We run a purchasing group for county councils and let a four-year framework by tender for school workshops, record stores and depots. Staff there lift boards, sheet and filled cartons by hand; we need a hand-guided pneumatic vacuum lifting gripper pad to hang from the hoists and balancers already in place.

1. Quantity: 100 a year.
2. Suction face 350 x 300 mm. Payload 20 kg, carried level.
3. The smallest load is 300 x 250 mm, placed centrally. On it and on larger loads, the holding force must be at least twice the payload's weight at the lowest vacuum at which lifting is allowed (EN 13155).
4. Surfaces are dusty and uneven by up to 3 mm.
5. Mass 8 kg at most. Height 170 mm at most over everything. Fixed parts, hoses aside, may stand 30 mm at most outside the face.
6. There is no electricity at the hoists. Filtered air is at 0.6 MPa and can fall to 0.4 MPa. Use 350 Nl/min at most at 0.6 MPa. Our hoses are 10 mm for feed and 8 mm for control air.
7. Hoist hooks have a section of up to 16 mm. The gripper must hang within 5 degrees of level, empty or with a centred load.
8. One person in gloves steers it. The grip must stay on without a control being held. The load must come free within 2 s of the command. The controls must bear a 250 N palm.
9. The operator must be able to read the vacuum before and during a lift.
10. If the air fails, an airtight 20 kg load that covers the face must stay held for five minutes.
11. Noise at the operator's ear: under 80 dB(A).
12. Depot staff must be able to renew the worn contact face with hand tools. Air connections must follow published standards, so that spares can be tendered.
13. We expect a general machinery maker with sheet-metal, welding, machining, moulding and finishing capacity, and suppliers of castings, rubber, plastics, fasteners, pneumatics and electrical parts.

**Design reasoning**

**What the loads ask for**

The payload weighs 20 x 9.81 = 196 N, so the face must hold 392 N at the lowest permitted vacuum. With an estimated 7.2 kg of gripper, the hook carries 27.2 x 9.81 = 267 N; I design lug and handle for 270 N. The 300 x 250 load leaves a strip of the face bare, and that strip must not spoil the vacuum under the rest.

**Choices that set the layout**

| Choice | Alternative | Why it loses | Taken |
|---|---|---|---|
| Contact face | One seal round a 350 x 300 rim | A 300 x 250 load leaves part of the rim open, so it is not held | Foam with 143 separate cells |
| Bare cells | A fixed 1 mm hole in each | 44 bare cells at about 0.12 l/s leak 5.3 l/s at -40 kPa, most of what the ejector draws at no vacuum | A ball check valve in each |
| Vacuum source | Single-stage ejector | Taking suction as equal to feed, 350 Nl/min gives 5.8 Nl/s at 0.6 MPa but 4.2 at 0.4; shutting all the balls takes 4.8 | Three-stage ejector |
| Ejector's place | Separate block on top | It needs its own port, hose and muffler on a face that already carries lug, valve, handle and gauge | Built into the body |
| Switching | Spring-return valve | The grip ends when the button is let go | Valve with two air pilots |

**Cells, foam and balls**

The cells are 15 mm across at 25 mm pitch, 11 by 13. Each has 176.7 mm2. The gauge is marked green from -0.4 bar; its class 2.5 error leaves -37.5 kPa at worst. Then 143 cells hold 25,270 x 0.0375 = 948 N, or 4.8 times the payload. With the outer ring bare, 99 cells hold 656 N, or 3.3 times.

The foam is 20 mm of closed-cell EPDM sponge in two plies, because a steel-rule die cuts 12 mm at most. Full vacuum squeezes it by about 7 mm.

Above each cell a 6 mm polypropylene ball sits in a 6.6 mm bore. Air rushing into a bare cell lifts it 2.3 mm onto a conical seat. By estimate this takes 2 l/min, so 143 x 2 / 60 = 4.8 l/s shuts them all. The ejector should draw 6.7 Nl/s at 0.6 MPa and 5.7 at 0.4. A 0.2 mm deep vee across each seat empties a cell that seals late, so its ball drops again.

**A body that is also the ejector**

The body is 30 mm thick: 10 for the valve plate, 16 for the chamber and 4 for the skin. At -75 kPa the room presses on the 262 x 312 chamber with 6.1 kN, so twelve 12 mm posts hold skin and valve plate apart.

Three rows of nozzles lie in reamed 10 mm bores. The drive throats are 1.3 mm; each passes about 1.75 Nl/s at 0.6 MPa, so the three use 3 x 1.75 x 60 = 315 Nl/min. The later throats are 2.6, 4 and 5.5 mm. Each row is one bonded cartridge, screwed in from the left and drawn with a 7 mm key.

Six flaps cut in the ejector's gasket are the non-return valves. They let chamber air into the three stages. Those of the later stages shut as the vacuum deepens, those of the first when the jets stop.

The exhaust turns to the rear, passes felt and leaves through four 11 mm holes, two on the left and two at the rear, away from the operator at the buttons. Two faces mean that a wall against one leaves the other open.

**Lug, handle and button desk**

The eye is 20 mm for the 16 mm hook. The steel beside it is 10 x 6 mm on each side: 270 / 120 = 2.3 MPa. The eye stands 8 mm forward of the middle, because buttons, bracket and gauge pull the centre of mass about 12 mm forward. That puts more load on the front lug screws: 270 x 78 / 140 = 150 N, or 75 N on each M5.

The handle near the rear edge gives 35 mm of height for gloved fingers. The buttons have 40 mm caps on a desk 78 mm high. The deck is narrowest beside a panel hole, 19.5 x 3 mm. With 250 N at the inner edge of a button's washer and the deck taken as hinged on its legs, the stress peaks 3.5 mm inward of the hole's centre, where 20.3 mm is left: 159 N x 44 mm / 30.5 mm3 = 229 MPa, against a yield of 235. The stiff corners lower it.

**Air circuit and bought parts**

Green sends a pulse to the main valve's rear pilot, red to the front one. A 16 mm piston gives 201 mm2 x 0.4 = 80 N at the lowest supply; ring friction then keeps the spool in place. Red also feeds a check valve that opens at 1.5 bar and blows air into the chamber.

Valves, gauge, handle, fittings, plugs, balls, seals and screws are bought. Air ports are G1/4 and G1/8. A blue 10 mm tube feeds the ejector and three amber 8 mm tubes carry pilot air. There are no cables.

**Making 100 a year**

| Piece | Material | Process | What it asks of the shape |
|---|---|---|---|
| Body | 6061-T6 | Milled, drilled, anodised, centring lines painted white | Inside corners for real cutters; bores in line from the left face |
| Valve plate | 6061-T6 | Milled, drilled | The drill's point forms the ball seat |
| Nozzles, four kinds | Brass C360 | Turned, three kinds cross-drilled | Round profiles, straight tapers |
| Flap gasket | Nitrile, 1 mm | Cut from sheet | Flaps stay joined at their roots |
| Ejector cover | 5052-H32, 3 mm | Laser, countersunk | Flat, with flush screws |
| Film, mesh | PET, polyester cloth | Cut flat | Openings only |
| Silencer pad | Felt, 5 mm | Cut flat | Plain outline |
| Foam plies | EPDM sponge | Steel-rule die | 10 mm a ply |
| Button bracket | S235, 3 mm | Laser, four bends, powder | Slotted feet take up bend tolerance |
| Lug plate, fin | S235 | Laser, welded, powder | Tabs locate the fin |

**Assembly and service**

1. With the body on its back, fit felt, gasket and cover, then the cartridges, their plugs and the blow-off valve.
2. Load the balls into the valve plate, stick on the film, lay the rim seal and screw the plate in with 16 M4.
3. Stick on mesh and foam with peelable glue.
4. Turn it over; fit plug, elbow, gauge, tee, feed fitting, lug, handle, main valve and button desk, then push in the tubes.

The valve plate's screws are reached through 5 mm holes in the foam, so plate and pad come off together.

**Check against the brief**

- Face 350 x 300: the body has it; the foam is 349 x 299, so that it stays inside the edge. Unless the buyer agrees to that, the foam must be cut to full size.
- Factor of two: met by calculation, 4.8 covered and 3.3 on the smallest load; closing of the bare cells is to be tested.
- Uneven and dusty surfaces: a 100 micron mesh stops dust coarser than that; sealing over 3 mm is to be tested.
- Mass: 7.2 kg estimated, to be weighed.
- Height: met, 152 mm of 170. Overhang: met, 20 mm of 30, at the right.
- Air use: met by calculation, 315 Nl/min of 350. Vacuum at 0.4 MPa: to be tested.
- Hoses and hook: met, with 10 and 8 mm push-in inlets and a 20 mm eye for the 16 mm hook.
- Hang: pitch about 3 degrees, and a lean of about 1.5 when empty, both estimated; to be tested.
- Steering in gloves: 35 mm under the handle and 40 mm caps, to be tried; a taller handle is the remedy if fingers jam.
- Grip without holding a control: met, as the spool stays where a pulse puts it. Release: about 0.6 s estimated, to be tested.
- 250 N palm: not shown. At the washer's inner edge the deck reaches 229 MPa, a thin margin under the yield of 235 that the sheet's thickness tolerance can use up, and a press toward the deck's front or rear edge loads one strip beside the hole more. Both must be worked out with the stiff corners, and the deck thickened if it fails; presses elsewhere on the cap, and the bought buttons themselves, are to be tested.
- Reading the vacuum: met. Flat on the body behind the red cap, the dial would be partly hidden unless the eye looked down at about 55 degrees. So the gauge stands at the left of the button desk, on a 45 degree elbow that tilts it toward the operator. From straight above down to eye level, the eye is then at most about 45 degrees off the dial's axis, where the 34 mm dial still looks 34 x 0.71 = 24 mm high. It is more open to knocks there, but stands 8 mm inside the body's edge.
- Five minutes without air: to be tested. Chamber and cells hold about 1.6 l, so from the lowest permitted vacuum (37.5 - 8) / 101 x 1.6 = 0.47 Nl may leak in, or 0.09 Nl/min.
- Noise: to be tested.
- Renewing the face with hand tools: met, as the pad peels off and a 2.5 mm key frees the plate. Standard connections: met, with ISO 228 ports.
- Quantity: met, as two a week need only trades that the maker or its suppliers have.

Five weak spots stay open. Each bare cell bleeds about 0.4 Nl/min, so a load that leaves 44 cells bare has only one to three seconds of reserve after an air failure, and a porous one almost none. An air tank behind a check valve must feed hoist and gripper until the load is down; its size is to be worked out. Green on the gauge shows vacuum, not coverage, and a flat load 25 mm off the middle would hang about 9 degrees out of level, or 11 if it lies to the rear: white lines down the body's sides therefore mark their middles and the places for the smallest load's edges. A pull test on the roughest surfaces must still reach 392 N at -37.5 kPa. There is no automatic alarm: while suction is on, a whistle on the tank's air must sound as soon as the supply fails or the vacuum leaves the green; the valves that set it off are to be worked out. One press on red drops a hanging load: a self-closing guard must cover the cap, within the 18 mm of height left. A lid that tips up would stand higher than that, so it must move aside; its pivot, its spring and the rest that bears a palm are to be worked out. Without air, red cannot release: the load is set down and the gauge plug loosened. That misses the 2 s, so the tank must keep air for red too, or the buyer be asked to allow the plug.

The model that follows has the lines, but no tank, whistle or guard yet. These three and the pull test hold up its release, because each helps to keep a load from falling.

design.py (build123d, millimetres) builds the pieces and their assembly, and ends with product, the parts list, where each made piece names the folder of its shop programs. Its other words: bodies: what moves as one, the first standing still; joins: how the copies of a body hold; joints: a tree, each at 0 in the pose drawn; holds_by: the pair that keeps a setting, or hand, or load; stops: copies that meet at the end of a range; springs: their two ends; order: each copy with the way it comes from, and how far; show: about six seconds of the product at work; limbs: a latch, tab or flap that bends as part of its piece; yearly: how many are made in a year; spec: the ratings, loads, sizes and flows of such a product; drives: what moves each axis; tools: tool points with their payload. Part 1 of 2:

FILE: design.py
"""Hand-guided foam vacuum gripper with a built-in three-stage ejector, non-return flaps, blow-off, vacuum gauge and ball check valves."""

import math
from collections import namedtuple

from build123d import *


# ---- Threads: major diameter, pitch, tap drill; a blind hole adds its thread and drill depths
Thread = namedtuple("Thread", "d pitch drill")
Blind = namedtuple("Blind", "thread tapped drilled")
M3, M4, M5, M6 = Thread(3, 0.5, 2.5), Thread(4, 0.7, 3.3), Thread(5, 0.8, 4.2), Thread(6, 1, 5)
M11_FINE = Thread(11, 1, 10)
G18, G14 = Thread(9.728, 0.907, 8.8), Thread(13.157, 1.337, 11.8)  # ISO 228 ports G1/8 and G1/4
CLEARANCE = {3: 3.4, 4: 4.5, 6: 6.6}
COUNTERSINK = {3: 6.9, 4: 9.2}  # for ISO 10642 heads
DRILL_POINT = 118
EDGE_BREAK = 0.5

# ---- Suction face
PAD_W, PAD_L = 300, 350
FOAM_T, FOAM_INSET, FOAM_CORNER = 20, 0.5, 2
FOAM_PLIES = 2  # a steel-rule die cuts 12 at most
FOAM_SQUEEZE = 10  # all that it gives; full vacuum takes about 7
MESH_T, FILM_T = 0.2, 0.5
CELL_PITCH, CELL_COLUMNS, CELL_ROWS, CELL_D = 25, 11, 13, 15
CLOVER_LEAVES, CLOVER_W, CLOVER_REACH = 3, 2.4, 3.5
ACCESS_D = 9.5  # the plate's screws pass through film and mesh
KEY_WAY_D = 5  # their key passes through the foam, which stretches over the loosened heads and keeps them

# ---- Valve plate and check valves
PLATE_T, PLATE_PLAY = 10, 0.2
BALL_D, BALL_BORE, BALL_BORE_DEPTH, THROAT_D = 6, 6.6, 6.5, 2.5  # the gap round the ball sets the flow that shuts a bare cell
BLEED_DEPTH, BLEED_FROM, BLEED_TO = 0.2, 1, 1.75  # a vee of 0.04 mm2 across each seat, between these radii, empties a cell that seals late
LANE_W, LANE_DEPTH = 12, 6  # air lanes between the columns of valves

# ---- Body; its depths count down from the top face
BODY_T, BODY_CORNER = 30, 1.5
LEAST_W, LEAST_L, MARK_W, MARK_DEPTH = 250, 300, 2, 0.8  # the smallest load, and the lines that help to centre it
SKIN, OUTER_WALL, RIM_W = 4, 4, 19
BOSS_DEPTH = 15.5  # underside of the bosses and of the ejector
INSIDE_R, CHAMBER_R = 6, 8
SEAL_CORD, SEAL_GROOVE_W, SEAL_GROOVE_DEPTH, SEAL_OFFSET = 2.5, 3.2, 1.9, 3.5
RIM_SCREW_INSET, RIM_PITCH_X, RIM_PITCH_Y, RIM_SCREWS_A_SIDE = 10, 75, 100, 4
POST_D = 12
POSTS = [(0, y) for y in (-137.5, -87.5, -37.5, 137.5)] + [(75, y) for y in (-87.5, -37.5, 37.5, 87.5)] + [(-75, -87.5), (-75, -37.5), (25, 37.5), (-25, 112.5)]
SCREW_BOSS_D, PORT_BOSS_D = 14, 18
FEED_PORT, GAUGE_PORT = (-78, -5), (104, 87)
BLOW_OFF_PORT = (58, -68)
DIAL_PORT = (-122, -95)  # the vacuum gauge stands at the left of the button desk, in the operator's view and inside the body's edge
# each tap's tip goes three pitches or more past its screw's
PLATE_HOLE, COVER_HOLE = Blind(M4, 8.5, 10.5), Blind(M3, 8, 9.5)
BRACKET_HOLE, VALVE_HOLE = Blind(M4, 9.5, 11.5), Blind(M4, 10.5, 12.5)
LUG_HOLE, HANDLE_HOLE = Blind(M5, 11.5, 13), Blind(M6, 11, 12.6)

# ---- Ejector: three cartridges that blow toward the left, into the muffler
EJECTOR_Y, ROW_PITCH, ROW_DEPTH, ROW_BORE = 39, 22, 8.5, 10
SEAT_X, JET_FEED_D = -34, 4  # the wall on which the cartridges seal, and the holes through it
ROOM_W, ROOM_L, ROOM_WALL, ROOM_DEPTH, ROOM_R = 14, 61, 8, 13, 3.5
CHANNEL_W, CHANNEL_DEPTH = 8, 6  # from the feed port to the feed room
PLUG_TAPPED, TAP_OVERRUN = 14, 4
COVER_OUTLINE = [(-130, 0), (-93, 0), (-93, -20), (-7, -20), (-7, 78), (-53, 78), (-53, 155), (-130, 155)]
COVER_EDGE_SCREWS = [(x, -14) for x in (-87, -52, -13)] + [(x, y) for x in (-124, -62) for y in (106, 149)] + [(-103, 149)]
COVER_T, GASKET_T = 3, 1
LIP_W, LIP_H, RELIEF_OVERRUN = 2, 0.2, 3  # lips round the rooms squeeze the gasket by a fifth
FLAP_OFFSET, FLAP_ROOT, FLAP_W, FLAP_TIP, FLAP_SLIT, FLAP_LIFT = 13, 21, 11, 6.5, 1, 25
FLAP_PORT_L, FLAP_PORT_W, FLAP_BAR = 10, 3, 2  # two slots under each flap; the bar between them carries it
# d: barrel; mouth: bore upstream; cone: length of the diffuser; spigot: goes into the next stage
Nozzle = namedtuple("Nozzle", "d length mouth mouth_depth window window_at throat exit cone spigot nose nose_l")
DRIVE_NOZZLE = Nozzle(9.95, 4, 4, 5, 0, 0, 1.3, 1.8, 0, 7.95, 4, 6)
FIRST_DIFFUSER = Nozzle(9.95, 18, 8, 8, 4, 5.5, 2.6, 3.4, 5, 7.95, 5, 5)
SECOND_DIFFUSER = Nozzle(9.95, 22, 8, 9, 4.5, 6, 4, 5, 10, 7.95, 6.4, 4)
THIRD_DIFFUSER = Nozzle(9.65, 30, 8, 9, 4.5, 6, 5.5, 7.1, 10.5, 0, 0, 0)
NOZZLES = [DRIVE_NOZZLE, FIRST_DIFFUSER, SECOND_DIFFUSER, THIRD_DIFFUSER]
NOZZLE_CHAMFER, MOUTH_CHAMFER, JET_EXIT_DEPTH, CARTRIDGE_SPIGOT_L = 0.3, 0.3, 1.5, 3
HEAD_THREAD_L, HEAD_LEAD, HEAD_CHAMFER = 16, 1.4, 0.6  # the third diffuser screws into the muffler's wall and clamps its cartridge
HEAD_HEX, HEAD_HEX_DEPTH, HEAD_PILOT_DEPTH = 7, 4, 4.5  # for an ISO 2936 key
RING_BORE, RING_CORD, RING_SEAT_D, RING_SEAT_DEPTH = 5, 1.5, 7.9, 1.15  # a face seal in the drive nozzle's end, squeezed 23 %; it passes no edge

# ---- Muffler: the jets turn to the rear, pass along felt and leave through two faces
MUFFLER_LEFT, MUFFLER_RIGHT, MUFFLER_FRONT, MUFFLER_REAR = -120, -68, 78, 145
OUTLET_D, LEFT_OUTLETS_Y, REAR_OUTLETS_X, OUTLET_OVERRUN = 11, (122, 136), (-91, -77), 4
FELT_T, FELT_MARGIN = 5, 6

# ---- Button bracket
BRACKET_Y, BRACKET_DEPTH = -130, 50
BRACKET_W, BRACKET_FEET, BRACKET_H, BRACKET_T, BRACKET_BEND_R, FOOT_CORNER = 166, 200, 78, 3, 2.5, 3
BRACKET_SCREW_X, BRACKET_SCREW_Y = 94, 19
FOOT_SLOT_L = 6  # takes up the bends' tolerance
BUTTON_X, DECK_HOLE = 41, 13
PANEL_HOLE, PANEL_KEY_W, PANEL_KEY_REACH = 30.5, 4.8, 17.5  # IEC 60947-5-1 hole D30 with its keyway

# ---- Lifting lug
LUG_W, LUG_L, LUG_T, LUG_CORNER = 60, 160, 5, 4
LUG_SCREW_X, LUG_SCREW_Y = 23.5, 70
LUG_CLEARANCE = 5.8  # ISO 273 coarse for M5, with room for weld shrinkage and powder
FIN_T, FIN_CROWN_R, EYE_HEIGHT = 6, 20, 61
FIN_L, FIN_TOE, EYE_D = 100, 6, 20
EYE_Y = -8  # the centre of mass lies 12 forward: empty or with a central load, it pitches about 3 degrees
TAB_L, TAB_H, TAB_Y, TAB_PLAY = 20, 4, 28, 0.6

# ---- Bridge handle
HANDLE_Y, HANDLE_CENTRES, HANDLE_L, HANDLE_H = 122, 120, 140, 43
HANDLE_TOP_L, HANDLE_SHOULDER_H, HANDLE_GAP_FOOT, HANDLE_GAP_TOP = 101, 12, 99, 94
HANDLE_FOOT_W, HANDLE_BAR_W, HANDLE_BAR_T = 24, 19, 8
HANDLE_SEAT_H, HANDLE_COUNTERBORE = 8, 11

# ---- Button valves; heights count up from the deck's top
CAP_D, CAP_UNDER, CAP_RIM, CAP_TOP, CAP_SHANK_D = 40, 18.5, 21.5, 23, 22.6
DIMPLE_R, DIMPLE_DEPTH = 60, 0.8
NUT_D, NUT_TOP, WASHER_D, WASHER_T = 35, 14.2, 38, 1.5
NECK, NECK_TOP, NECK_BORE = Thread(30, 1.5, 28.5), 12, 23
HEAD_W, HEAD_L, HEAD_BOTTOM = 38, 34, -23
BUTTON_BODY_W, BUTTON_BOTTOM, BUTTON_PORT_Z = 24, -42, -31
BUTTON_TRAVEL, BUTTON_BORE, BUTTON_STEM_D, BUTTON_WAY_D, BUTTON_PORT_DEPTH = 4, 8, 6, 2.5, 8
BUTTON_VENT_Z, BUTTON_OUT_Z, BUTTON_IN_Z = -25.5, -29.5, -33.5
BUTTON_RINGS_Z, BUTTON_WAIST, BUTTON_SPOOL_END = (-23.3, -31.5, -36.3), (-30.5, -24.3), -37.6
SPIGOT_D, SPIGOT_TOP, STOP_D, STOP_T = 20, -16, 12, 2
SPRING_D, SPRING_WIRE, SPRING_SEAT, SPRING_L, SPRING_PLATE_T, STUD_L = 16, 1, -4, 12, 2, 8

# ---- Main valve, 5/2 with two air pilots
VALVE_X, VALVE_W, VALVE_L, VALVE_H, END_CAP_L = 128, 40, 66, 27, 23
OUTLET_Y, VENT_Y = 11.5, 23
VALVE_SCREW_X, VALVE_SCREW_Y, CAP_SCREW_X, CAP_SCREW_Z = 14, 11.5, 14, 8.5
SPOOL_BORE, SPOOL_STEM, SPOOL_TRAVEL, SPOOL_PLAY = 12, 7, 6, 0.06
GALLERY_D, GALLERY_W, VALVE_PORT_DEPTH, PILOT_PORT_DEPTH = 15, 6, 11, 7
SPOOL_LANDS, SPOOL_RINGS = [(0, 8), (24, 10)], (2.7, 20.3, 27.7)  # middle and width of each land; places of its rings
CAP_SCREW_SEAT, CAP_SCREW_L, CAP_SCREW_DEPTH = 19.5, 25, 7
PISTON_D, PISTON_T, PILOT_DEPTH, PILOT_WAY_D = 16, 5, 12, 3
SPOOL_GROOVE_DEPTH, SPOOL_GROOVE_W = 1.2, 2

# ---- Blow-off valve, a screw-in check valve; depths count down from its inlet
CHECK_L, CHECK_INLET_D, CHECK_INLET_L, CHECK_BORE, CHECK_FLOOR = 9, 2, 0.8, 6.6, 8
CHECK_BALL_D, CHECK_TRAVEL, CHECK_SPRING_D, CHECK_SPRING_WIRE = 3.5, 0.8, 3, 0.3
CHECK_OUTLETS, CHECK_OUTLET_D, CHECK_OUTLET_R = 4, 1.5, 2.4  # they take the pin key too

# ---- Vacuum gauge, EN 837-1 size 40 with a G1/8 back entry, on an elbow; its scale spans 1 bar
GAUGE_D, GAUGE_DEPTH, GAUGE_NECK, GAUGE_FLATS = 39, 26, 8, 14
GAUGE_STUD_L, GAUGE_TIP_D, GAUGE_TIP_L, GAUGE_INLET_D, GAUGE_INLET_L = 8, 4, 2, 2, 12
GAUGE_CAN_D, GAUGE_RING_H, GAUGE_RING_BORE = 37, 6, 34
ELBOW_D, ELBOW_H, ELBOW_REACH, ELBOW_TILT, ELBOW_PORT_DEPTH, ELBOW_WAY_D = 14, 11, 15, 45, 10.5, 4  # tilts the dial toward the operator
WINDOW_D, WINDOW_T, WINDOW_DEPTH = 36, 1, 0.8  # the ring's lip shuts it in
DIAL_D, DIAL_T, DIAL_DEPTH, SCALE_R, SCALE_SWEEP = 33.8, 0.5, 5, 15.6, 270
SCALE_TICKS, LIMIT_TICK = [(51, 1.2, 0.2), (11, 2.4, 0.5)], (6, 1)  # count, length and width; the long one stands at the working vacuum
POINTER_L, POINTER_TAIL, POINTER_W, POINTER_TIP_W, POINTER_HUB_D, POINTER_T, POINTER_GAP = 14, 5, 2, 0.3, 4, 0.5, 0.2
WORKING_BAR = 0.4  # the least vacuum for a lift: the dial is printed red up to it and green beyond (EN 13155)

# ---- Push-in fittings, silencers and plugs; their taper threads are drawn parallel
Fitting = namedtuple("Fitting", "thread tube engaged neck hexagon hexagon_h collar orifice")
MAIN_FITTING = Fitting(G14, 10, 7, 3, 17, 13, 17, 7.5)
BUTTON_FITTING = Fitting(G14, 8, 6, 5, 14, 14, 14.5, 6)
PILOT_FITTING = Fitting(G18, 8, 5, 2, 14, 12, 14, 5)
FITTING_NOSE, COLLAR_GAP, COLLAR_T = 2, 1.5, 2.5
TUBE_INSERT, COLLET_L = 16, 5
TEE_H, TEE_L, TEE_HEX_H, TEE_STEM_D, TEE_TURN = 19, 36, 6, 12, -40  # the release line's branch tee, with the pilot fitting's thread and collars
SILENCER_ENGAGED, SILENCER_NECK, SILENCER_HEX, SILENCER_HEX_H = 6, 1, 14, 4
SILENCER_CONE_L, SILENCER_BASE_D, SILENCER_TIP_D, SILENCER_WALL = 17, 12.5, 9, 2
Plug = namedtuple("Plug", "thread length socket socket_depth")
GAUGE_PLUG, OUTLET_PLUG = Plug(G18, 8, 5, 4), Plug(G14, 10, 7, 5)  # DIN 906

# ---- Tubes: points along each, heights over the body's top
TUBE_WALL = 1.5
FEED_ROUTE = [(56, 2, 13), (32, -20, 12), (13, -47, 12), (-7, -72, 15), (-30, -93, 22), (-56, -104, 36), (-79, -95, 56), (-90, -69, 71), (-92, -37, 71), (-85, -13, 52)]
GRIP_ROUTE = [(112, 105, 9), (79, 103, 6), (57, 76, 8), (45, 44, 12), (38, 10, 17), (34, -24, 24), (35, -57, 36)]
RELEASE_ROUTE = [(123, -92, 17), (105, -100, 24), (89, -95, 23)]
BUTTON_ROUTE = [(26, -47, 21), (-2, -52, 33), (-30, -63, 43)]

# ---- Worked out from the sizes above
POINT_SLOPE = 1 / math.tan(math.radians(DRILL_POINT / 2))
PLY_T = FOAM_T / FOAM_PLIES
PLATE_Z = FOAM_T + MESH_T + FILM_T
TOP_Z = PLATE_Z + BODY_T
DECK_Z = TOP_Z + BRACKET_H
LEDGE_DEPTH = BODY_T - PLATE_T
RECESS_W, RECESS_L = PAD_W - 2 * OUTER_WALL, PAD_L - 2 * OUTER_WALL
CHAMBER_W, CHAMBER_L = PAD_W - 2 * RIM_W, PAD_L - 2 * RIM_W
LANE_L = (CELL_ROWS - 1) * CELL_PITCH + LANE_W
CELLS = [((i - (CELL_COLUMNS - 1) / 2) * CELL_PITCH, (j - (CELL_ROWS - 1) / 2) * CELL_PITCH) for j in range(CELL_ROWS) for i in range(CELL_COLUMNS)]
LANES_X = [(i + 1 - CELL_COLUMNS / 2) * CELL_PITCH for i in range(CELL_COLUMNS - 1)]
BALL_REST = math.sqrt((BALL_D / 2) ** 2 - (CLOVER_W / 2 / math.sin(math.pi / CLOVER_LEAVES)) ** 2)
SEAT_APEX = BALL_BORE_DEPTH + BALL_BORE / 2 * POINT_SLOPE
BLEED = [(r, SEAT_APEX - r * POINT_SLOPE + BLEED_DEPTH) for r in (BLEED_FROM, BLEED_TO)]  # radius and depth of the vee's root
BALL_SEATED = SEAT_APEX - BALL_D / 2 / math.sin(math.radians(DRILL_POINT / 2))
BALL_TRAVEL = round(BALL_SEATED - BALL_REST, 2)
RIM_X, RIM_Y = PAD_W / 2 - RIM_SCREW_INSET, PAD_L / 2 - RIM_SCREW_INSET
ALONG_RIM = [i - (RIM_SCREWS_A_SIDE - 1) / 2 for i in range(RIM_SCREWS_A_SIDE)]
RIM_SCREWS = [(i * RIM_PITCH_X, -RIM_Y) for i in ALONG_RIM] + [(RIM_X, i * RIM_PITCH_Y) for i in ALONG_RIM]
PLATE_SCREWS = RIM_SCREWS + [(-x, -y) for x, y in RIM_SCREWS]
CORNERS = [(-1, -1), (1, -1), (1, 1), (-1, 1)]
BRACKET_SCREWS = [(i * BRACKET_SCREW_X, BRACKET_Y + j * BRACKET_SCREW_Y) for i, j in CORNERS]
LUG_SCREWS = [(i * LUG_SCREW_X, j * LUG_SCREW_Y) for i, j in CORNERS]
HANDLE_SCREWS = [(i * HANDLE_CENTRES / 2, HANDLE_Y) for i in (-1, 1)]
VALVE_SCREWS = [(VALVE_X + VALVE_SCREW_X, j * VALVE_SCREW_Y) for j in (-1, 1)]
TOP_HOLES = [(BRACKET_HOLE, BRACKET_SCREWS), (VALVE_HOLE, VALVE_SCREWS), (LUG_HOLE, LUG_SCREWS), (HANDLE_HOLE, HANDLE_SCREWS)]
ROWS_Y = [EJECTOR_Y + i * ROW_PITCH for i in (-1, 0, 1)]
NOZZLE_X = [SEAT_X - sum(n.length for n in NOZZLES[:i]) for i in range(len(NOZZLES))]
FEED_X = SEAT_X + ROOM_WALL + CHANNEL_W / 2
STAGES_X = [SEAT_X - ROOM_W / 2 - i * (ROOM_W + ROOM_WALL) for i in range(len(NOZZLES) - 1)]
WALLS_X = [x + (ROOM_W + ROOM_WALL) / 2 for x in STAGES_X] + [STAGES_X[-1] - (ROOM_W + ROOM_WALL) / 2]
HEAD_WALL_X = WALLS_X[-1] - ROOM_WALL / 2
ROOMS = [(FEED_X, CHANNEL_W, 2 * ROW_PITCH + CHANNEL_W), *[(x, ROOM_W, ROOM_L) for x in STAGES_X]]
ACCESS_DEPTH, ROW_BORE_DEPTH, JET_FEED_DEPTH = (x + PAD_W / 2 for x in (HEAD_WALL_X, STAGES_X[0], FEED_X))
SCREW_COLUMNS = [max(x for x, y in COVER_EDGE_SCREWS), *WALLS_X, min(x for x, y in COVER_EDGE_SCREWS)]
COVER_SCREWS = [(x, EJECTOR_Y + (j - i % 2 - 0.5) * ROW_PITCH) for i, x in enumerate(SCREW_COLUMNS) for j in (0, 2)] + COVER_EDGE_SCREWS
OUTLETS = [((-PAD_W / 2, y), (-1, 0), MUFFLER_LEFT + PAD_W / 2) for y in LEFT_OUTLETS_Y] + [((x, PAD_L / 2), (0, 1), PAD_L / 2 - MUFFLER_REAR) for x in REAR_OUTLETS_X]  # mouth, way out, wall
FLAPS = [(x, side) for x in STAGES_X for side in (-1, 1)]
FLAP_HALF, FLAP_HINGE = (FLAP_W + FLAP_SLIT) / 2, FLAP_ROOT - FLAP_SLIT
CHECK_BALL_DEPTH = CHECK_INLET_L - CHECK_INLET_D / 2 + CHECK_BALL_D / math.sqrt(2)
CHECK_SPRING_L = CHECK_FLOOR - CHECK_BALL_DEPTH - math.sqrt((CHECK_BALL_D / 2) ** 2 - (CHECK_SPRING_D / 2 - CHECK_SPRING_WIRE) ** 2)
GAUGE_TOP = GAUGE_NECK + GAUGE_DEPTH
DIAL_Z = GAUGE_TOP - DIAL_DEPTH
SCALE_ZERO = 90 - SCALE_SWEEP / 2
RELIEF_DEPTH = BOSS_DEPTH - LIP_H
GASKET_Z = TOP_Z - RELIEF_DEPTH - GASKET_T
COVER_Z = GASKET_Z - COVER_T
SPOOL_Z = VALVE_H / 2
SPOOL_END = VALVE_L / 2 + PILOT_DEPTH - SPOOL_TRAVEL / 2
STOP_TOP = SPIGOT_TOP + BUTTON_TRAVEL + STOP_T
SPRING_PLATE_TOP = SPRING_SEAT + SPRING_L + SPRING_PLATE_T
ON_FLOOR = (Align.CENTER, Align.CENTER, Align.MIN)
HANGING = (Align.CENTER, Align.CENTER, Align.MAX)


# ---------------------------------------------------------------- shared features
def half_section(points):
    """The half section (radius, z) of a round piece."""
    with BuildSketch(Plane.XZ) as section:
        with BuildLine():
            Polyline(*points, close=True)
        make_face()
    return section.sketch


def drilled(d, depth):
    """What a drill takes out below z = 0, with its point."""
    with BuildPart() as hole:
        revolve(half_section([(0, 0), (d / 2, 0), (d / 2, -depth), (0, -depth - d / 2 * POINT_SLOPE)]), Axis.Z)
    return hole.part


def tapped(blind):
    """A blind tapped hole below z = 0."""
    with BuildPart() as hole:
        add(drilled(blind.thread.drill, blind.drilled))
        Cylinder(blind.thread.d / 2, blind.tapped, align=HANGING)
    return hole.part


def hexagon(across_flats, z):
    with BuildSketch(Plane.XY.offset(z)) as outline:
        RegularPolygon(across_flats / 2, 6, major_radius=False)
    return outline.sketch


def port_at(position, outward):
    """The place of a port, with z pointing out of it."""
    return Plane(position, x_dir=(0, 1, 0) if outward[0] else (1, 0, 0), z_dir=outward).location


# ---------------------------------------------------------------- body
def ejector_outline(reach=0):
    """The ejector's cover; with reach, its rib, which runs on into the left and rear walls."""
    left, rear = min(x for x, y in COVER_OUTLINE), max(y for x, y in COVER_OUTLINE)
    with BuildSketch() as outline:
        Polygon(*[(x - reach * (x == left), y + reach * (y == rear)) for x, y in COVER_OUTLINE], align=None)
        fillet(outline.vertices(), INSIDE_R)
    return outline.sketch


def chamber_outline():
    """The vacuum chamber, round the posts that carry the valve plate."""
    with BuildSketch() as chamber:
        RectangleRounded(CHAMBER_W, CHAMBER_L, CHAMBER_R)
        with Locations(POSTS):
            Circle(POST_D / 2, mode=Mode.SUBTRACT)
    return chamber.sketch


def ceiling_outline():
    """The chamber's upper part, round the ejector and the bosses."""
    with BuildSketch() as ceiling:
        add(chamber_outline())
        square_corners = ceiling.vertices()
        add(ejector_outline(RIM_W), mode=Mode.SUBTRACT)
        with Locations([(x, y - RIM_W / 2) for x, y in BRACKET_SCREWS[:2]]):
            SlotCenterToCenter(RIM_W, SCREW_BOSS_D, rotation=90, mode=Mode.SUBTRACT)
        with Locations((DIAL_PORT[0] - RIM_W / 2, DIAL_PORT[1])):
            SlotCenterToCenter(RIM_W, PORT_BOSS_D, mode=Mode.SUBTRACT)
        known = [Vector(v) for v in square_corners]
        at_wall = [v for v in ceiling.vertices() if min(CHAMBER_W / 2 - abs(v.X), CHAMBER_L / 2 - abs(v.Y)) < 0.01]
        fillet([v for v in at_wall if Vector(v) not in known], INSIDE_R)
        with Locations(BRACKET_SCREWS[2:] + LUG_SCREWS[:3] + HANDLE_SCREWS[1:]):
            Circle(SCREW_BOSS_D / 2, mode=Mode.SUBTRACT)
        with Locations(GAUGE_PORT, BLOW_OFF_PORT):
            Circle(PORT_BOSS_D / 2, mode=Mode.SUBTRACT)
    return ceiling.sketch


def seal_outline(grow=0):
    """The middle line of the rim seal, or a line beside it."""
    offset = SEAL_OFFSET + grow
    with BuildSketch() as outline:
        RectangleRounded(CHAMBER_W + 2 * offset, CHAMBER_L + 2 * offset, CHAMBER_R + offset)
    return outline.sketch


def channel_outline(grow=0):
    """The way from the feed port to the feed room, or a line beside it."""
    (x, y), run, rise = FEED_PORT, FEED_X - FEED_PORT[0], ROWS_Y[0] - FEED_PORT[1]
    with BuildSketch() as channel:
        with Locations((x + run / 2, y)):
            SlotCenterToCenter(run, CHANNEL_W + 2 * grow)
        with Locations((FEED_X, y + rise / 2)):
            SlotCenterToCenter(rise, CHANNEL_W + 2 * grow, rotation=90)
    return channel.sketch


def muffler_outline(grow=0):
    """The duct behind the cartridges and the lined room that it opens into, or a line beside them."""
    left, neck, right = MUFFLER_LEFT - grow, HEAD_WALL_X + grow, MUFFLER_RIGHT + grow
    start, front, rear = EJECTOR_Y - ROOM_L / 2 - grow, MUFFLER_FRONT - grow, MUFFLER_REAR + grow
    with BuildSketch() as muffler:
        Polygon((left, start), (neck, start), (neck, front), (right, front), (right, rear), (left, rear), align=None)
        inner, *outer = muffler.vertices().sort_by_distance((neck, front))
        fillet(outer, ROOM_R + grow)
        fillet(muffler.vertices().sort_by_distance(inner)[0], INSIDE_R - grow)
    return muffler.sketch


def relief_outline():
    """The rib's face round the sealing lips."""
    with BuildSketch() as relief:
        Polygon(*COVER_OUTLINE, align=None)
        offset(amount=RELIEF_OVERRUN, kind=Kind.INTERSECTION)
        Rectangle(CHAMBER_W, CHAMBER_L, mode=Mode.INTERSECT)
        fillet(relief.vertices(), CHAMBER_R)
        add(channel_outline(LIP_W), mode=Mode.SUBTRACT)
        add(muffler_outline(LIP_W), mode=Mode.SUBTRACT)
        with Locations(FEED_PORT):
            Circle(G14.d / 2 + LIP_W, mode=Mode.SUBTRACT)
        for x, width, length in ROOMS:
            with Locations((x, EJECTOR_Y)):
                RectangleRounded(width + 2 * LIP_W, length + 2 * LIP_W, ROOM_R + LIP_W, mode=Mode.SUBTRACT)
    return relief.sketch


def make_body():
    with BuildPart() as body:
        with BuildSketch():
            RectangleRounded(PAD_W, PAD_L, BODY_CORNER)
        extrude(amount=-BODY_T)
        chamfer(body.edges().group_by(Axis.Z)[0] + body.edges().group_by(Axis.Z)[-1], EDGE_BREAK)

        # recess for the valve plate, chamber and seal groove
        with BuildSketch(Plane.XY.offset(-BODY_T)):
            RectangleRounded(RECESS_W, RECESS_L, INSIDE_R)
        extrude(amount=PLATE_T, mode=Mode.SUBTRACT)
        chamfer(body.faces().sort_by(Axis.Z)[0].inner_wires()[0].edges(), EDGE_BREAK)
        with BuildSketch(Plane.XY.offset(-LEDGE_DEPTH)):
            add(chamber_outline())
        extrude(amount=LEDGE_DEPTH - BOSS_DEPTH, mode=Mode.SUBTRACT)
        with BuildSketch(Plane.XY.offset(-BOSS_DEPTH)):
            add(ceiling_outline())
        extrude(amount=BOSS_DEPTH - SKIN, mode=Mode.SUBTRACT)
        with BuildSketch(Plane.XY.offset(-LEDGE_DEPTH)):
            add(seal_outline(SEAL_GROOVE_W / 2))
            add(seal_outline(-SEAL_GROOVE_W / 2), mode=Mode.SUBTRACT)
        extrude(amount=SEAL_GROOVE_DEPTH, mode=Mode.SUBTRACT)

        # ejector: sealing lips, feed room, three stages, muffler and feed channel
        with BuildSketch(Plane.XY.offset(-BOSS_DEPTH)):
            add(relief_outline())
        extrude(amount=LIP_H, mode=Mode.SUBTRACT)
        with BuildSketch(Plane.XY.offset(-BOSS_DEPTH)):
            for x, width, length in ROOMS:
                with Locations((x, EJECTOR_Y)):
                    RectangleRounded(width, length, ROOM_R)
            add(muffler_outline())
        extrude(amount=ROOM_DEPTH, mode=Mode.SUBTRACT)
        with BuildSketch(Plane.XY.offset(-BOSS_DEPTH)):
            add(channel_outline())
        extrude(amount=CHANNEL_DEPTH, mode=Mode.SUBTRACT)

        # for each cartridge: plugged way in, thread, reamed bore and feed hole; then the muffler's outlets
        with Locations([port_at((-PAD_W / 2, y, -ROW_DEPTH), (-1, 0, 0)) for y in ROWS_Y]):
            add(tapped(Blind(G14, PLUG_TAPPED, ACCESS_DEPTH)), mode=Mode.SUBTRACT)
            Cylinder(M11_FINE.d / 2, ACCESS_DEPTH + ROOM_WALL + TAP_OVERRUN, align=HANGING, mode=Mode.SUBTRACT)
            Cylinder(ROW_BORE / 2, ROW_BORE_DEPTH, align=HANGING, mode=Mode.SUBTRACT)
            Cylinder(JET_FEED_D / 2, JET_FEED_DEPTH, align=HANGING, mode=Mode.SUBTRACT)
        for mouth, way, wall in OUTLETS:
            with Locations(port_at((*mouth, -ROW_DEPTH), (*way, 0))):
                CounterSinkHole(OUTLET_D / 2, OUTLET_D / 2 + EDGE_BREAK, wall + OUTLET_OVERRUN, 90)

        # ports and blind holes from above
        for port, thread in ((FEED_PORT, G14), (GAUGE_PORT, G18), (DIAL_PORT, G18), (BLOW_OFF_PORT, G18)):
            with Locations(port):
                Cylinder(thread.d / 2, BOSS_DEPTH, align=HANGING, mode=Mode.SUBTRACT)
        for blind, places in TOP_HOLES:
            with Locations(places):
                add(tapped(blind), mode=Mode.SUBTRACT)

        # blind holes from below
        for blind, places, depth in ((PLATE_HOLE, PLATE_SCREWS, LEDGE_DEPTH), (COVER_HOLE, COVER_SCREWS, RELIEF_DEPTH)):
            with Locations([port_at((x, y, -depth), (0, 0, -1)) for x, y in places]):
                add(tapped(blind), mode=Mode.SUBTRACT)
        # lines down the sides, filled with white paint: their middles, and the edges of the smallest load
        for i in (-1, 0, 1):
            with Locations((i * LEAST_W / 2, -PAD_L / 2), (i * LEAST_W / 2, PAD_L / 2)):
                Box(MARK_W, 2 * MARK_DEPTH, 3 * BODY_T, mode=Mode.SUBTRACT)
            with Locations((-PAD_W / 2, i * LEAST_L / 2), (PAD_W / 2, i * LEAST_L / 2)):
                Box(2 * MARK_DEPTH, MARK_W, 3 * BODY_T, mode=Mode.SUBTRACT)
    return body.part


# ---------------------------------------------------------------- suction side
def plate_outline():
    with BuildSketch() as outline:
        RectangleRounded(RECESS_W - 2 * PLATE_PLAY, RECESS_L - 2 * PLATE_PLAY, INSIDE_R)
    return outline.sketch


def ball_valve():
    """What one check valve takes out above z = 0; the drill's point is the ball's seat."""
    (r0, z0), (r1, z1) = BLEED
    side = BLEED_DEPTH / math.sqrt(1 - POINT_SLOPE ** 2)
    with BuildPart() as valve:
        with Locations(port_at((0, 0, 0), (0, 0, -1))):
            add(drilled(BALL_BORE, BALL_BORE_DEPTH))
        Cylinder(THROAT_D / 2, PLATE_T, align=ON_FLOOR)
        with BuildSketch(Plane.YZ.offset(r0)):
            Polygon((0, z0), (-2 * side, z0 - 2 * BLEED_DEPTH), (2 * side, z0 - 2 * BLEED_DEPTH), align=None)
        run = Vector(r1 - r0, 0, z1 - z0)
        extrude(amount=run.length + BLEED_DEPTH, dir=run.normalized())
    return valve.part


def make_valve_plate():
    with BuildPart() as plate:
        extrude(plate_outline(), PLATE_T)
        chamfer(plate.edges().group_by(Axis.Z)[-1], EDGE_BREAK)
        with BuildSketch(Plane.XY.offset(PLATE_T)):
            with Locations([(x, 0) for x in LANES_X]):
                SlotOverall(LANE_L, LANE_W, rotation=90)
        extrude(amount=-LANE_DEPTH, mode=Mode.SUBTRACT)
        with Locations(CELLS):
            add(ball_valve(), mode=Mode.SUBTRACT)
        with Locations([port_at((x, y, 0), (0, 0, -1)) for x, y in PLATE_SCREWS]):
            CounterSinkHole(CLEARANCE[4] / 2, COUNTERSINK[4] / 2, PLATE_T, 90)
    return plate.part


def make_rim_seal():
    path = seal_outline().wire()
    with BuildPart() as seal:
        with BuildSketch(Plane(path @ 0, z_dir=path % 0)):
            Circle(SEAL_CORD / 2)
        sweep(path=path)
    return seal.part


def make_check_ball():
    with BuildPart() as ball:
        Sphere(BALL_D / 2)
    return ball.part


def clover():
    """An opening on whose cusps a ball rests while the air passes."""
    with BuildSketch() as opening:
        with PolarLocations((CLOVER_REACH - CLOVER_W / 2) / 2, CLOVER_LEAVES):
            SlotCenterToCenter(CLOVER_REACH - CLOVER_W / 2, CLOVER_W)
    return opening.sketch


def make_retainer_film():
    with BuildPart() as film:
        with BuildSketch():
            add(plate_outline())
            with Locations(CELLS):
                add(clover(), mode=Mode.SUBTRACT)
            with Locations(PLATE_SCREWS):
                Circle(ACCESS_D / 2, mode=Mode.SUBTRACT)
        extrude(amount=FILM_T)
    return film.part


def make_dust_mesh():
    with BuildPart() as mesh:
        with BuildSketch():
            add(plate_outline())
            with Locations(PLATE_SCREWS):
                Circle(ACCESS_D / 2, mode=Mode.SUBTRACT)
        extrude(amount=MESH_T)
    return mesh.part


def make_foam_pad():
    """One ply."""
    with BuildPart() as foam:
        with BuildSketch():
            RectangleRounded(PAD_W - 2 * FOAM_INSET, PAD_L - 2 * FOAM_INSET, FOAM_CORNER)
            with Locations(CELLS):
                Circle(CELL_D / 2, mode=Mode.SUBTRACT)
            with Locations(PLATE_SCREWS):
                Circle(KEY_WAY_D / 2, mode=Mode.SUBTRACT)
        extrude(amount=PLY_T)
    return foam.part


# ---------------------------------------------------------------- ejector
def nozzle_outside(n):
    """The outer profile (radius, z) from the upstream end on."""
    r, c = n.d / 2, NOZZLE_CHAMFER
    if n == THIRD_DIFFUSER:
        crest, start = M11_FINE.d / 2, n.length - HEAD_THREAD_L
        return [(r - c, 0), (r, c), (r, start - HEAD_LEAD), (crest, start), (crest, n.length - HEAD_CHAMFER), (crest - HEAD_CHAMFER, n.length)]
    spigot, step, nose, tip = n.spigot / 2, n.length + CARTRIDGE_SPIGOT_L, n.nose / 2, n.length + n.nose_l
    return [(r - c, 0), (r, c), (r, n.length - c), (r - c, n.length), (spigot, n.length), (spigot, step - c), (spigot - c, step), (nose, step), (nose, tip - c), (nose - c, tip)]


def nozzle(n, pilot_depth=0):
    """One stage; the air runs along +z, and draws more air in through the windows."""
    tip = n.length + n.nose_l
    with BuildPart() as stage:
        revolve(half_section([(0, 0), *nozzle_outside(n), (0, tip)]), Axis.Z)
        Cylinder(n.throat / 2, tip, align=ON_FLOOR, mode=Mode.SUBTRACT)
        with Locations(port_at((0, 0, 0), (0, 0, -1))):
            add(drilled(n.mouth, n.mouth_depth), mode=Mode.SUBTRACT)
        if n.cone:
            Cone(n.mouth / 2 + MOUTH_CHAMFER, n.mouth / 2, MOUTH_CHAMFER, align=ON_FLOOR, mode=Mode.SUBTRACT)
            with Locations((0, 0, tip - pilot_depth)):
                Cone(n.throat / 2, n.exit / 2, n.cone, align=HANGING, mode=Mode.SUBTRACT)
            with Locations([port_at((0, 0, n.window_at), way) for way in ((1, 0, 0), (0, 1, 0))]):
                Cylinder(n.window / 2, 2 * n.d, mode=Mode.SUBTRACT)
    return stage.part


def make_drive_nozzle():
    n = DRIVE_NOZZLE
    with BuildPart() as stage:
        add(nozzle(n))
        Cylinder(RING_SEAT_D / 2, RING_SEAT_DEPTH, align=ON_FLOOR, mode=Mode.SUBTRACT)
        with Locations((0, 0, n.length + n.nose_l)):
            add(drilled(n.exit, JET_EXIT_DEPTH), mode=Mode.SUBTRACT)
    return stage.part


def make_first_diffuser():
    return nozzle(FIRST_DIFFUSER)


def make_second_diffuser():
    return nozzle(SECOND_DIFFUSER)


def make_third_diffuser():
    """The cartridge's head; the air leaves through its key socket."""
    n = THIRD_DIFFUSER
    with BuildPart() as stage:
        add(nozzle(n, HEAD_PILOT_DEPTH))
        with Locations((0, 0, n.length)):
            Cylinder(n.exit / 2, HEAD_PILOT_DEPTH, align=HANGING, mode=Mode.SUBTRACT)
        extrude(hexagon(HEAD_HEX, n.length), -HEAD_HEX_DEPTH, mode=Mode.SUBTRACT)
    return stage.part


def make_o_ring(bore, cord):
    with BuildPart() as ring:
        Torus((bore + cord) / 2, cord / 2)
    return ring.part


def make_silencer_pad():
    with BuildPart() as pad:
        with BuildSketch():
            RectangleRounded(MUFFLER_RIGHT - MUFFLER_LEFT - 2 * FELT_MARGIN, MUFFLER_REAR - MUFFLER_FRONT - 2 * FELT_MARGIN, ROOM_R)
        extrude(amount=FELT_T)
    return pad.part


def flap_slit():
    """The U that frees a flap; the flap's port lies at the origin, its root toward +y."""
    with BuildSketch() as slit:
        with BuildLine() as middle:
            leg, tip = FLAP_ROOT - FLAP_OFFSET - FLAP_SLIT / 2, -FLAP_TIP - FLAP_SLIT / 2
            FilletPolyline((-FLAP_HALF, leg), (-FLAP_HALF, tip), (FLAP_HALF, tip), (FLAP_HALF, leg), radius=FLAP_SLIT)
        SlotArc(middle.wire(), FLAP_SLIT)
    return slit.sketch


def make_flap_gasket():
    """Seals the rooms. Its flaps, two to each stage, are the non-return valves that keep the vacuum if the air fails."""
    with BuildPart() as gasket:
        with BuildSketch():
            add(ejector_outline())
            with Locations(COVER_SCREWS):
                Circle(CLEARANCE[3] / 2, mode=Mode.SUBTRACT)
            with Locations([Location((x, EJECTOR_Y + side * FLAP_OFFSET), 90 - 90 * side) for x, side in FLAPS]):
                add(flap_slit(), mode=Mode.SUBTRACT)
        extrude(amount=GASKET_T)
    return gasket.part


def cover_blank():
    with BuildSketch() as blank:
        add(ejector_outline())
        with Locations(COVER_SCREWS):
            Circle(CLEARANCE[3] / 2, mode=Mode.SUBTRACT)
        with Locations([(x, EJECTOR_Y + side * FLAP_OFFSET) for x, side in FLAPS]):
            with GridLocations(FLAP_PORT_W + FLAP_BAR, 0, 2, 1):
                SlotOverall(FLAP_PORT_L, FLAP_PORT_W, rotation=90, mode=Mode.SUBTRACT)
    return blank.sketch


def make_ejector_cover():
    with BuildPart() as cover:
        extrude(cover_blank(), COVER_T, dir=(0, 0, 1))
        with Locations([port_at((x, y, 0), (0, 0, -1)) for x, y in COVER_SCREWS]):
            CounterSinkHole(CLEARANCE[3] / 2, COUNTERSINK[3] / 2, COVER_T, 90)
    return cover.part


# ---------------------------------------------------------------- bracket, lug and handle
def panel_hole():
    with BuildSketch() as hole:
        Circle(PANEL_HOLE / 2)
        Rectangle(PANEL_KEY_REACH, PANEL_KEY_W, align=(Align.MIN, Align.CENTER))  # along the deck, clear of its narrowest section
    return hole.sketch


def make_button_bracket():
    """A hat section that stands on z = 0."""
    t, leg, foot = BRACKET_T, BRACKET_W / 2, BRACKET_FEET / 2
    with BuildPart() as bracket:
        with BuildSketch(Plane.XZ) as hat:
            Polygon((0, BRACKET_H - t), (leg - t, BRACKET_H - t), (leg - t, 0), (foot, 0), (foot, t), (leg, t), (leg, BRACKET_H), (0, BRACKET_H), align=None)
            for corners, radius in (([(leg - t, BRACKET_H - t), (leg, t)], BRACKET_BEND_R), ([(leg, BRACKET_H), (leg - t, 0)], BRACKET_BEND_R + t)):
                fillet([hat.vertices().sort_by_distance(corner)[0] for corner in corners], radius)
            mirror(about=Plane.YZ)
        extrude(amount=BRACKET_DEPTH / 2, both=True)
        fillet([e for e in bracket.edges().filter_by(Axis.Z) if abs(e.center().X) > foot - t], FOOT_CORNER)
        with BuildSketch(Plane.XY.offset(BRACKET_H)):
            Circle(DECK_HOLE / 2)
            with Locations((-BUTTON_X, 0), (BUTTON_X, 0)):
                add(panel_hole())
        extrude(amount=-t, mode=Mode.SUBTRACT)
        with BuildSketch():
            with Locations([(x, y - BRACKET_Y) for x, y in BRACKET_SCREWS]):
                SlotOverall(FOOT_SLOT_L, CLEARANCE[4])
        extrude(amount=t, mode=Mode.SUBTRACT)
    return bracket.part


def make_lug_plate():
    with BuildPart() as plate:
        with BuildSketch():
            RectangleRounded(LUG_W, LUG_L, LUG_CORNER)
            with Locations(LUG_SCREWS):
                Circle(LUG_CLEARANCE / 2, mode=Mode.SUBTRACT)
            with Locations((0, -TAB_Y), (0, TAB_Y)):
                Rectangle(FIN_T + TAB_PLAY, TAB_L + TAB_PLAY, mode=Mode.SUBTRACT)
        extrude(amount=LUG_T)
    return plate.part


def make_lug_fin():
    """Drawn flat: x along the plate, y up from it."""
    def shoulder(side):
        run, rise = FIN_L / 2 - side * EYE_Y, EYE_HEIGHT - FIN_TOE
        lean = math.acos(FIN_CROWN_R / math.hypot(run, rise)) - math.atan2(rise, run)
        return EYE_Y + side * FIN_CROWN_R * math.cos(lean), EYE_HEIGHT + FIN_CROWN_R * math.sin(lean)

    with BuildPart() as fin:
        with BuildSketch():
            with BuildLine():
                Polyline(shoulder(-1), (-FIN_L / 2, FIN_TOE), (-FIN_L / 2, 0), (FIN_L / 2, 0), (FIN_L / 2, FIN_TOE), shoulder(1))
                ThreePointArc(shoulder(1), (EYE_Y, EYE_HEIGHT + FIN_CROWN_R), shoulder(-1))
            make_face()
            with Locations((-TAB_Y, 0), (TAB_Y, 0)):
                Rectangle(TAB_L, TAB_H, align=(Align.CENTER, Align.MAX))
            with Locations((EYE_Y, EYE_HEIGHT)):
                Circle(EYE_D / 2, mode=Mode.SUBTRACT)
        extrude(amount=FIN_T)
    return fin.part


def make_handle():
    under = HANDLE_H - HANDLE_BAR_T
    with BuildPart() as handle:
        with BuildSketch(Plane.XZ) as side:
            Polygon((0, under), (HANDLE_GAP_TOP / 2, under), (HANDLE_GAP_FOOT / 2, 0), (HANDLE_L / 2, 0), (HANDLE_L / 2, HANDLE_SHOULDER_H), (HANDLE_TOP_L / 2, HANDLE_H), (0, HANDLE_H), align=None)
            fillet([v for v in side.vertices() if v.X > 0 and v.Y > 0], 4)
            mirror(about=Plane.YZ)
        extrude(amount=HANDLE_FOOT_W, both=True)
        with BuildSketch(Plane.YZ):
            Polygon((-HANDLE_FOOT_W / 2, 0), (HANDLE_FOOT_W / 2, 0), (HANDLE_BAR_W / 2, HANDLE_H), (-HANDLE_BAR_W / 2, HANDLE_H), align=None)
        extrude(amount=HANDLE_L, both=True, mode=Mode.INTERSECT)
        flanks = handle.faces().sort_by(Axis.Y)
        fillet([e for e in flanks[0].edges() + flanks[-1].edges() if e.center().Z > 0.01], 2)
        with Locations([(x, 0, HANDLE_H) for x, y in HANDLE_SCREWS]):
            CounterBoreHole(CLEARANCE[6] / 2, HANDLE_COUNTERBORE / 2, HANDLE_H - HANDLE_SEAT_H)
    return handle.part


# ---------------------------------------------------------------- button valve, with the deck's top at z = 0
BUTTON_PORTS = [port_at((0, side * HEAD_L / 2, BUTTON_PORT_Z), (0, side, 0)) for side in (-1, 1)]


def make_button_body():
    with BuildPart() as body:
        with BuildSketch(Plane.XY.offset(BUTTON_BOTTOM)):
            RectangleRounded(BUTTON_BODY_W, HEAD_L, 2)
        extrude(amount=HEAD_BOTTOM - BUTTON_BOTTOM)
        with Locations((0, 0, HEAD_BOTTOM)):
            Cylinder(SPIGOT_D / 2, SPIGOT_TOP - HEAD_BOTTOM, align=ON_FLOOR)
        Hole(BUTTON_BORE / 2, -BUTTON_BOTTOM)
        with Locations(BUTTON_PORTS):
            Cylinder(G14.d / 2, BUTTON_PORT_DEPTH, align=HANGING, mode=Mode.SUBTRACT)
        with Locations(port_at((0, 0, BUTTON_IN_Z), (0, -1, 0)), port_at((0, 0, BUTTON_OUT_Z), (0, 1, 0)), port_at((0, 0, BUTTON_VENT_Z), (1, 0, 0))):
            Cylinder(BUTTON_WAY_D / 2, HEAD_L / 2, align=ON_FLOOR, mode=Mode.SUBTRACT)
    return body.part


def make_button_head():
    with BuildPart() as head:
        with BuildSketch(Plane.XY.offset(HEAD_BOTTOM)):
            RectangleRounded(HEAD_W, HEAD_L, 2)
        extrude(amount=-BRACKET_T - HEAD_BOTTOM)
        with Locations((0, 0, -BRACKET_T)):
            Cylinder(NECK.d / 2, NECK_TOP + BRACKET_T, align=ON_FLOOR)
            Box(PANEL_KEY_REACH - 0.5, PANEL_KEY_W - 0.4, BRACKET_T - 0.4, align=(Align.MIN, Align.CENTER, Align.MIN))
        chamfer(head.edges().group_by(Axis.Z)[-1], 0.8)
        stem, stop = BUTTON_STEM_D / 2 + 0.05, STOP_D / 2 + 1
        inside = [(0, HEAD_BOTTOM), (SPIGOT_D / 2, HEAD_BOTTOM), (SPIGOT_D / 2, SPIGOT_TOP), (stop, SPIGOT_TOP), (stop, STOP_TOP), (stem, STOP_TOP), (stem, SPRING_SEAT), (NECK_BORE / 2, SPRING_SEAT), (NECK_BORE / 2, NECK_TOP), (0, NECK_TOP)]
        revolve(half_section(inside), Axis.Z, mode=Mode.SUBTRACT)
    return head.part


def make_button_spool():
    with BuildPart() as spool:
        with Locations((0, 0, BUTTON_SPOOL_END)):
            Cylinder((BUTTON_BORE - SPOOL_PLAY) / 2, STOP_TOP - BUTTON_SPOOL_END, align=ON_FLOOR)
            Cylinder(BUTTON_STEM_D / 2, SPRING_PLATE_TOP + STUD_L - BUTTON_SPOOL_END, align=ON_FLOOR)
        with Locations((0, 0, STOP_TOP)):
            Cylinder(STOP_D / 2, STOP_T, align=HANGING)
        with Locations((0, 0, SPRING_PLATE_TOP)):
            Cylinder(SPRING_D / 2 + 2, SPRING_PLATE_T, align=HANGING)
        with BuildSketch(Plane.XZ):
            with Locations((BUTTON_BORE / 2, sum(BUTTON_WAIST) / 2)):
                Rectangle(BUTTON_BORE / 2, BUTTON_WAIST[1] - BUTTON_WAIST[0])
            with Locations([(BUTTON_BORE / 2, z) for z in BUTTON_RINGS_Z]):
                Rectangle(1.6, 1.3)
        revolve(axis=Axis.Z, mode=Mode.SUBTRACT)
    return spool.part


def make_button_spring():
    with BuildPart() as spring:
        Cylinder(SPRING_D / 2, SPRING_L, align=ON_FLOOR)
        Hole(SPRING_D / 2 - SPRING_WIRE)
    return spring.part


def make_button_washer():
    with BuildPart() as washer:
        Cylinder(WASHER_D / 2, WASHER_T, align=ON_FLOOR)
        Hole(PANEL_HOLE / 2)
    return washer.part


def make_button_ring_nut():
    with BuildPart() as nut:
        with Locations((0, 0, WASHER_T)):
            Cylinder(NUT_D / 2, NUT_TOP - WASHER_T, align=ON_FLOOR)
            fillet(nut.edges().group_by(Axis.Z)[-1], 1)
            Cylinder(NECK.d / 2, NECK_TOP + EDGE_BREAK - WASHER_T, align=ON_FLOOR, mode=Mode.SUBTRACT)
        Hole(NECK_BORE / 2 + EDGE_BREAK)
    return nut.part


def make_button_cap():
    r = CAP_D / 2
    with BuildPart() as cap:
        with BuildSketch(Plane.XZ) as section:
            with BuildLine():
                Polyline((0, CAP_TOP), (0, SPRING_PLATE_TOP), (CAP_SHANK_D / 2, SPRING_PLATE_TOP), (CAP_SHANK_D / 2, CAP_UNDER), (r, CAP_UNDER), (r, CAP_RIM))
                TangentArc((0, CAP_TOP), (r, CAP_RIM), tangent=(1, 0))
            make_face()
            fillet(section.vertices().group_by(Axis.X)[-1], 1.2)
        revolve(axis=Axis.Z)
        with Locations((0, 0, CAP_TOP - DIMPLE_DEPTH + DIMPLE_R)):
            Sphere(DIMPLE_R, mode=Mode.SUBTRACT)
        with Locations((0, 0, SPRING_PLATE_TOP)):
            Cylinder(M6.d / 2, STUD_L + 1.5, align=ON_FLOOR, mode=Mode.SUBTRACT)
    return cap.part


# ---------------------------------------------------------------- main valve, lying on z = 0 with its spool along y
SPOOL_AXIS = port_at((0, 0, SPOOL_Z), (0, 1, 0))
VALVE_PORTS = {name: port_at((side * VALVE_W / 2, y, SPOOL_Z), (side, 0, 0)) for name, side, y in (("supply", 1, 0), ("feed", -1, OUTLET_Y), ("spare", -1, -OUTLET_Y), ("rear vent", 1, VENT_Y), ("front vent", 1, -VENT_Y))}
VALVE_ENDS = [Rot(0, 0, turn) * Pos(0, VALVE_L / 2, 0) for turn in (0, 180)]
PILOT_PORT = port_at((0, END_CAP_L, SPOOL_Z), (0, 1, 0))
CAP_SCREWS = [port_at((-i * CAP_SCREW_X, 0, SPOOL_Z + i * CAP_SCREW_Z), (0, 1, 0)) for i in (-1, 1)]

def make_valve_body():
    with BuildPart() as body:
        Box(VALVE_W, VALVE_L, VALVE_H, align=ON_FLOOR)
        fillet(body.edges().filter_by(Axis.Y), 1)
        with Locations(SPOOL_AXIS):
            Cylinder(SPOOL_BORE / 2, VALVE_L, mode=Mode.SUBTRACT)
            with Locations([(0, 0, y) for y in (-VENT_Y, -OUTLET_Y, 0, OUTLET_Y, VENT_Y)]):
                Cylinder(GALLERY_D / 2, GALLERY_W, mode=Mode.SUBTRACT)
        with Locations(list(VALVE_PORTS.values())):
            Cylinder(G14.d / 2, VALVE_PORT_DEPTH, align=HANGING, mode=Mode.SUBTRACT)
            Cylinder(GALLERY_W / 2 - 0.1, VALVE_W / 2, align=HANGING, mode=Mode.SUBTRACT)
        with Locations([(x - VALVE_X, y) for x, y in VALVE_SCREWS]):
            Hole(CLEARANCE[4] / 2)
        with Locations([end * screw for end in VALVE_ENDS for screw in CAP_SCREWS]):
            Cylinder(M3.d / 2, CAP_SCREW_DEPTH, align=HANGING, mode=Mode.SUBTRACT)
    return body.part


def make_valve_end_cap():
    with BuildPart() as cap:
        Box(VALVE_W, END_CAP_L, VALVE_H, align=(Align.CENTER, Align.MIN, Align.MIN))
        fillet(cap.edges().filter_by(Axis.Y) + cap.edges().group_by(Axis.Y)[-1], 1)
        with Locations(SPOOL_AXIS):
            Cylinder(PISTON_D / 2, PILOT_DEPTH, align=ON_FLOOR, mode=Mode.SUBTRACT)
            Cylinder(PILOT_WAY_D / 2, END_CAP_L, align=ON_FLOOR, mode=Mode.SUBTRACT)
        Box(2, 0.8, SPOOL_Z, align=(Align.CENTER, Align.MIN, Align.MIN), mode=Mode.SUBTRACT)  # breather behind the piston
        with Locations(PILOT_PORT):
            Cylinder(G18.d / 2, PILOT_PORT_DEPTH, align=HANGING, mode=Mode.SUBTRACT)
        with Locations([Pos(0, END_CAP_L) * screw for screw in CAP_SCREWS]):
            CounterBoreHole(CLEARANCE[3] / 2, 3, END_CAP_L - CAP_SCREW_SEAT, END_CAP_L)
    return cap.part


def make_valve_spool():
    with BuildPart() as spool:
        Cylinder(SPOOL_STEM / 2, 2 * SPOOL_END)
        for middle, width in SPOOL_LANDS:
            with Locations((0, 0, middle)):
                Cylinder((SPOOL_BORE - SPOOL_PLAY) / 2, width)
        with Locations((0, 0, SPOOL_END)):
            Cylinder((PISTON_D - SPOOL_PLAY) / 2, PISTON_T, align=HANGING)
        mirror(about=Plane.XY)
        with BuildSketch(Plane.XZ):
            with Locations([(r, side * z) for side in (-1, 1) for r, z in [(PISTON_D / 2, SPOOL_END - PISTON_T / 2), *[(SPOOL_BORE / 2, z) for z in SPOOL_RINGS]]]):
                Rectangle(2 * SPOOL_GROOVE_DEPTH, SPOOL_GROOVE_W)
        revolve(axis=Axis.Z, mode=Mode.SUBTRACT)
    return spool.part


# ---------------------------------------------------------------- blow-off valve, with its inlet at z = 0
def make_blow_off_body():
    inlet, bore = CHECK_INLET_D / 2, CHECK_BORE / 2
    with BuildPart() as body:
        Cylinder(G18.d / 2, CHECK_L, align=HANGING)
        chamfer(body.edges().filter_by(GeomType.CIRCLE), EDGE_BREAK)
        revolve(half_section([(0, 0), (inlet, 0), (inlet, -CHECK_INLET_L), (bore, inlet - bore - CHECK_INLET_L), (bore, -CHECK_FLOOR), (0, -CHECK_FLOOR)]), Axis.Z, mode=Mode.SUBTRACT)
        with Locations((0, 0, -CHECK_FLOOR)):
            with PolarLocations(CHECK_OUTLET_R, CHECK_OUTLETS):
                Cylinder(CHECK_OUTLET_D / 2, CHECK_L - CHECK_FLOOR, align=HANGING, mode=Mode.SUBTRACT)
    return body.part


def make_blow_off_ball():
    with BuildPart() as ball:
        Sphere(CHECK_BALL_D / 2)
    return ball.part


def make_blow_off_spring():
    with BuildPart() as spring:
        Cylinder(CHECK_SPRING_D / 2, CHECK_SPRING_L, align=ON_FLOOR)
        Hole(CHECK_SPRING_D / 2 - CHECK_SPRING_WIRE)
    return spring.part


# ---------------------------------------------------------------- vacuum gauge, with the port's face at z = 0
ELBOW_PORT = Pos(0, 0, ELBOW_H) * Rot(ELBOW_TILT, 0, 0) * Pos(0, 0, ELBOW_REACH)


def make_gauge_elbow():
    """Stands on z = 0; the gauge screws into its tilted port."""
    f = PILOT_FITTING
    with BuildPart() as elbow:
        with Locations((0, 0, -f.engaged)):
            Cylinder(f.thread.d / 2, f.engaged + f.neck, align=ON_FLOOR)
        chamfer(elbow.edges().group_by(Axis.Z)[0], EDGE_BREAK)
        with Locations((0, 0, f.neck)):
            Cylinder(ELBOW_D / 2, ELBOW_H - f.neck, align=ON_FLOOR)
        with Locations((0, 0, ELBOW_H)):
            Sphere(ELBOW_D / 2 + 1)
        with Locations(ELBOW_PORT):
            Cylinder(ELBOW_D / 2, ELBOW_REACH, align=HANGING)
            Cylinder(G18.d / 2, ELBOW_PORT_DEPTH, align=HANGING, mode=Mode.SUBTRACT)
            Cylinder(ELBOW_WAY_D / 2, ELBOW_REACH, align=HANGING, mode=Mode.SUBTRACT)
        with Locations((0, 0, ELBOW_H + ELBOW_WAY_D / 2)):
            Cylinder(f.orifice / 2, ELBOW_H + ELBOW_WAY_D + f.engaged, align=HANGING, mode=Mode.SUBTRACT)
    return elbow.part


def make_gauge_stem():
    with BuildPart() as stem:
        Box(GAUGE_FLATS, GAUGE_FLATS, GAUGE_NECK, align=ON_FLOOR)
        Cylinder(G18.d / 2, GAUGE_STUD_L, align=HANGING)
        chamfer(stem.edges().group_by(Axis.Z)[0], G18.pitch / 2)
        with Locations((0, 0, -GAUGE_STUD_L - GAUGE_TIP_L)):
            Cylinder(GAUGE_TIP_D / 2, GAUGE_TIP_L, align=ON_FLOOR)
            Cylinder(GAUGE_INLET_D / 2, GAUGE_INLET_L, align=ON_FLOOR, mode=Mode.SUBTRACT)
    return stem.part


def make_gauge_case():
    """Its Bourdon tube and movement are not drawn"""
    with BuildPart() as case:
        with Locations((0, 0, GAUGE_TOP)):
            Cylinder(GAUGE_CAN_D / 2, GAUGE_DEPTH, align=HANGING)
            fillet(case.edges().group_by(Axis.Z)[0], 2)
            Cylinder(GAUGE_D / 2, GAUGE_RING_H, align=HANGING)
            fillet(case.edges().group_by(Axis.Z)[-1], 0.9)
            Cylinder(GAUGE_RING_BORE / 2, DIAL_DEPTH, align=HANGING, mode=Mode.SUBTRACT)
        add(make_gauge_window(), mode=Mode.SUBTRACT)
    return case.part


def make_gauge_dial():
    """The scale runs anticlockwise from 0 to -1 bar; its ticks are cut through"""
    inward = (Align.MAX, Align.CENTER)
    with BuildPart() as dial:
        with BuildSketch(Plane.XY.offset(DIAL_Z)):
            Circle(DIAL_D / 2)
            for count, length, width in SCALE_TICKS:
                with PolarLocations(SCALE_R, count, SCALE_ZERO, SCALE_SWEEP, endpoint=True):
                    Rectangle(length, width, align=inward, mode=Mode.SUBTRACT)
            with PolarLocations(SCALE_R, 1, SCALE_ZERO + WORKING_BAR * SCALE_SWEEP):
                Rectangle(*LIMIT_TICK, align=inward, mode=Mode.SUBTRACT)
        extrude(amount=DIAL_T)
    return dial.part
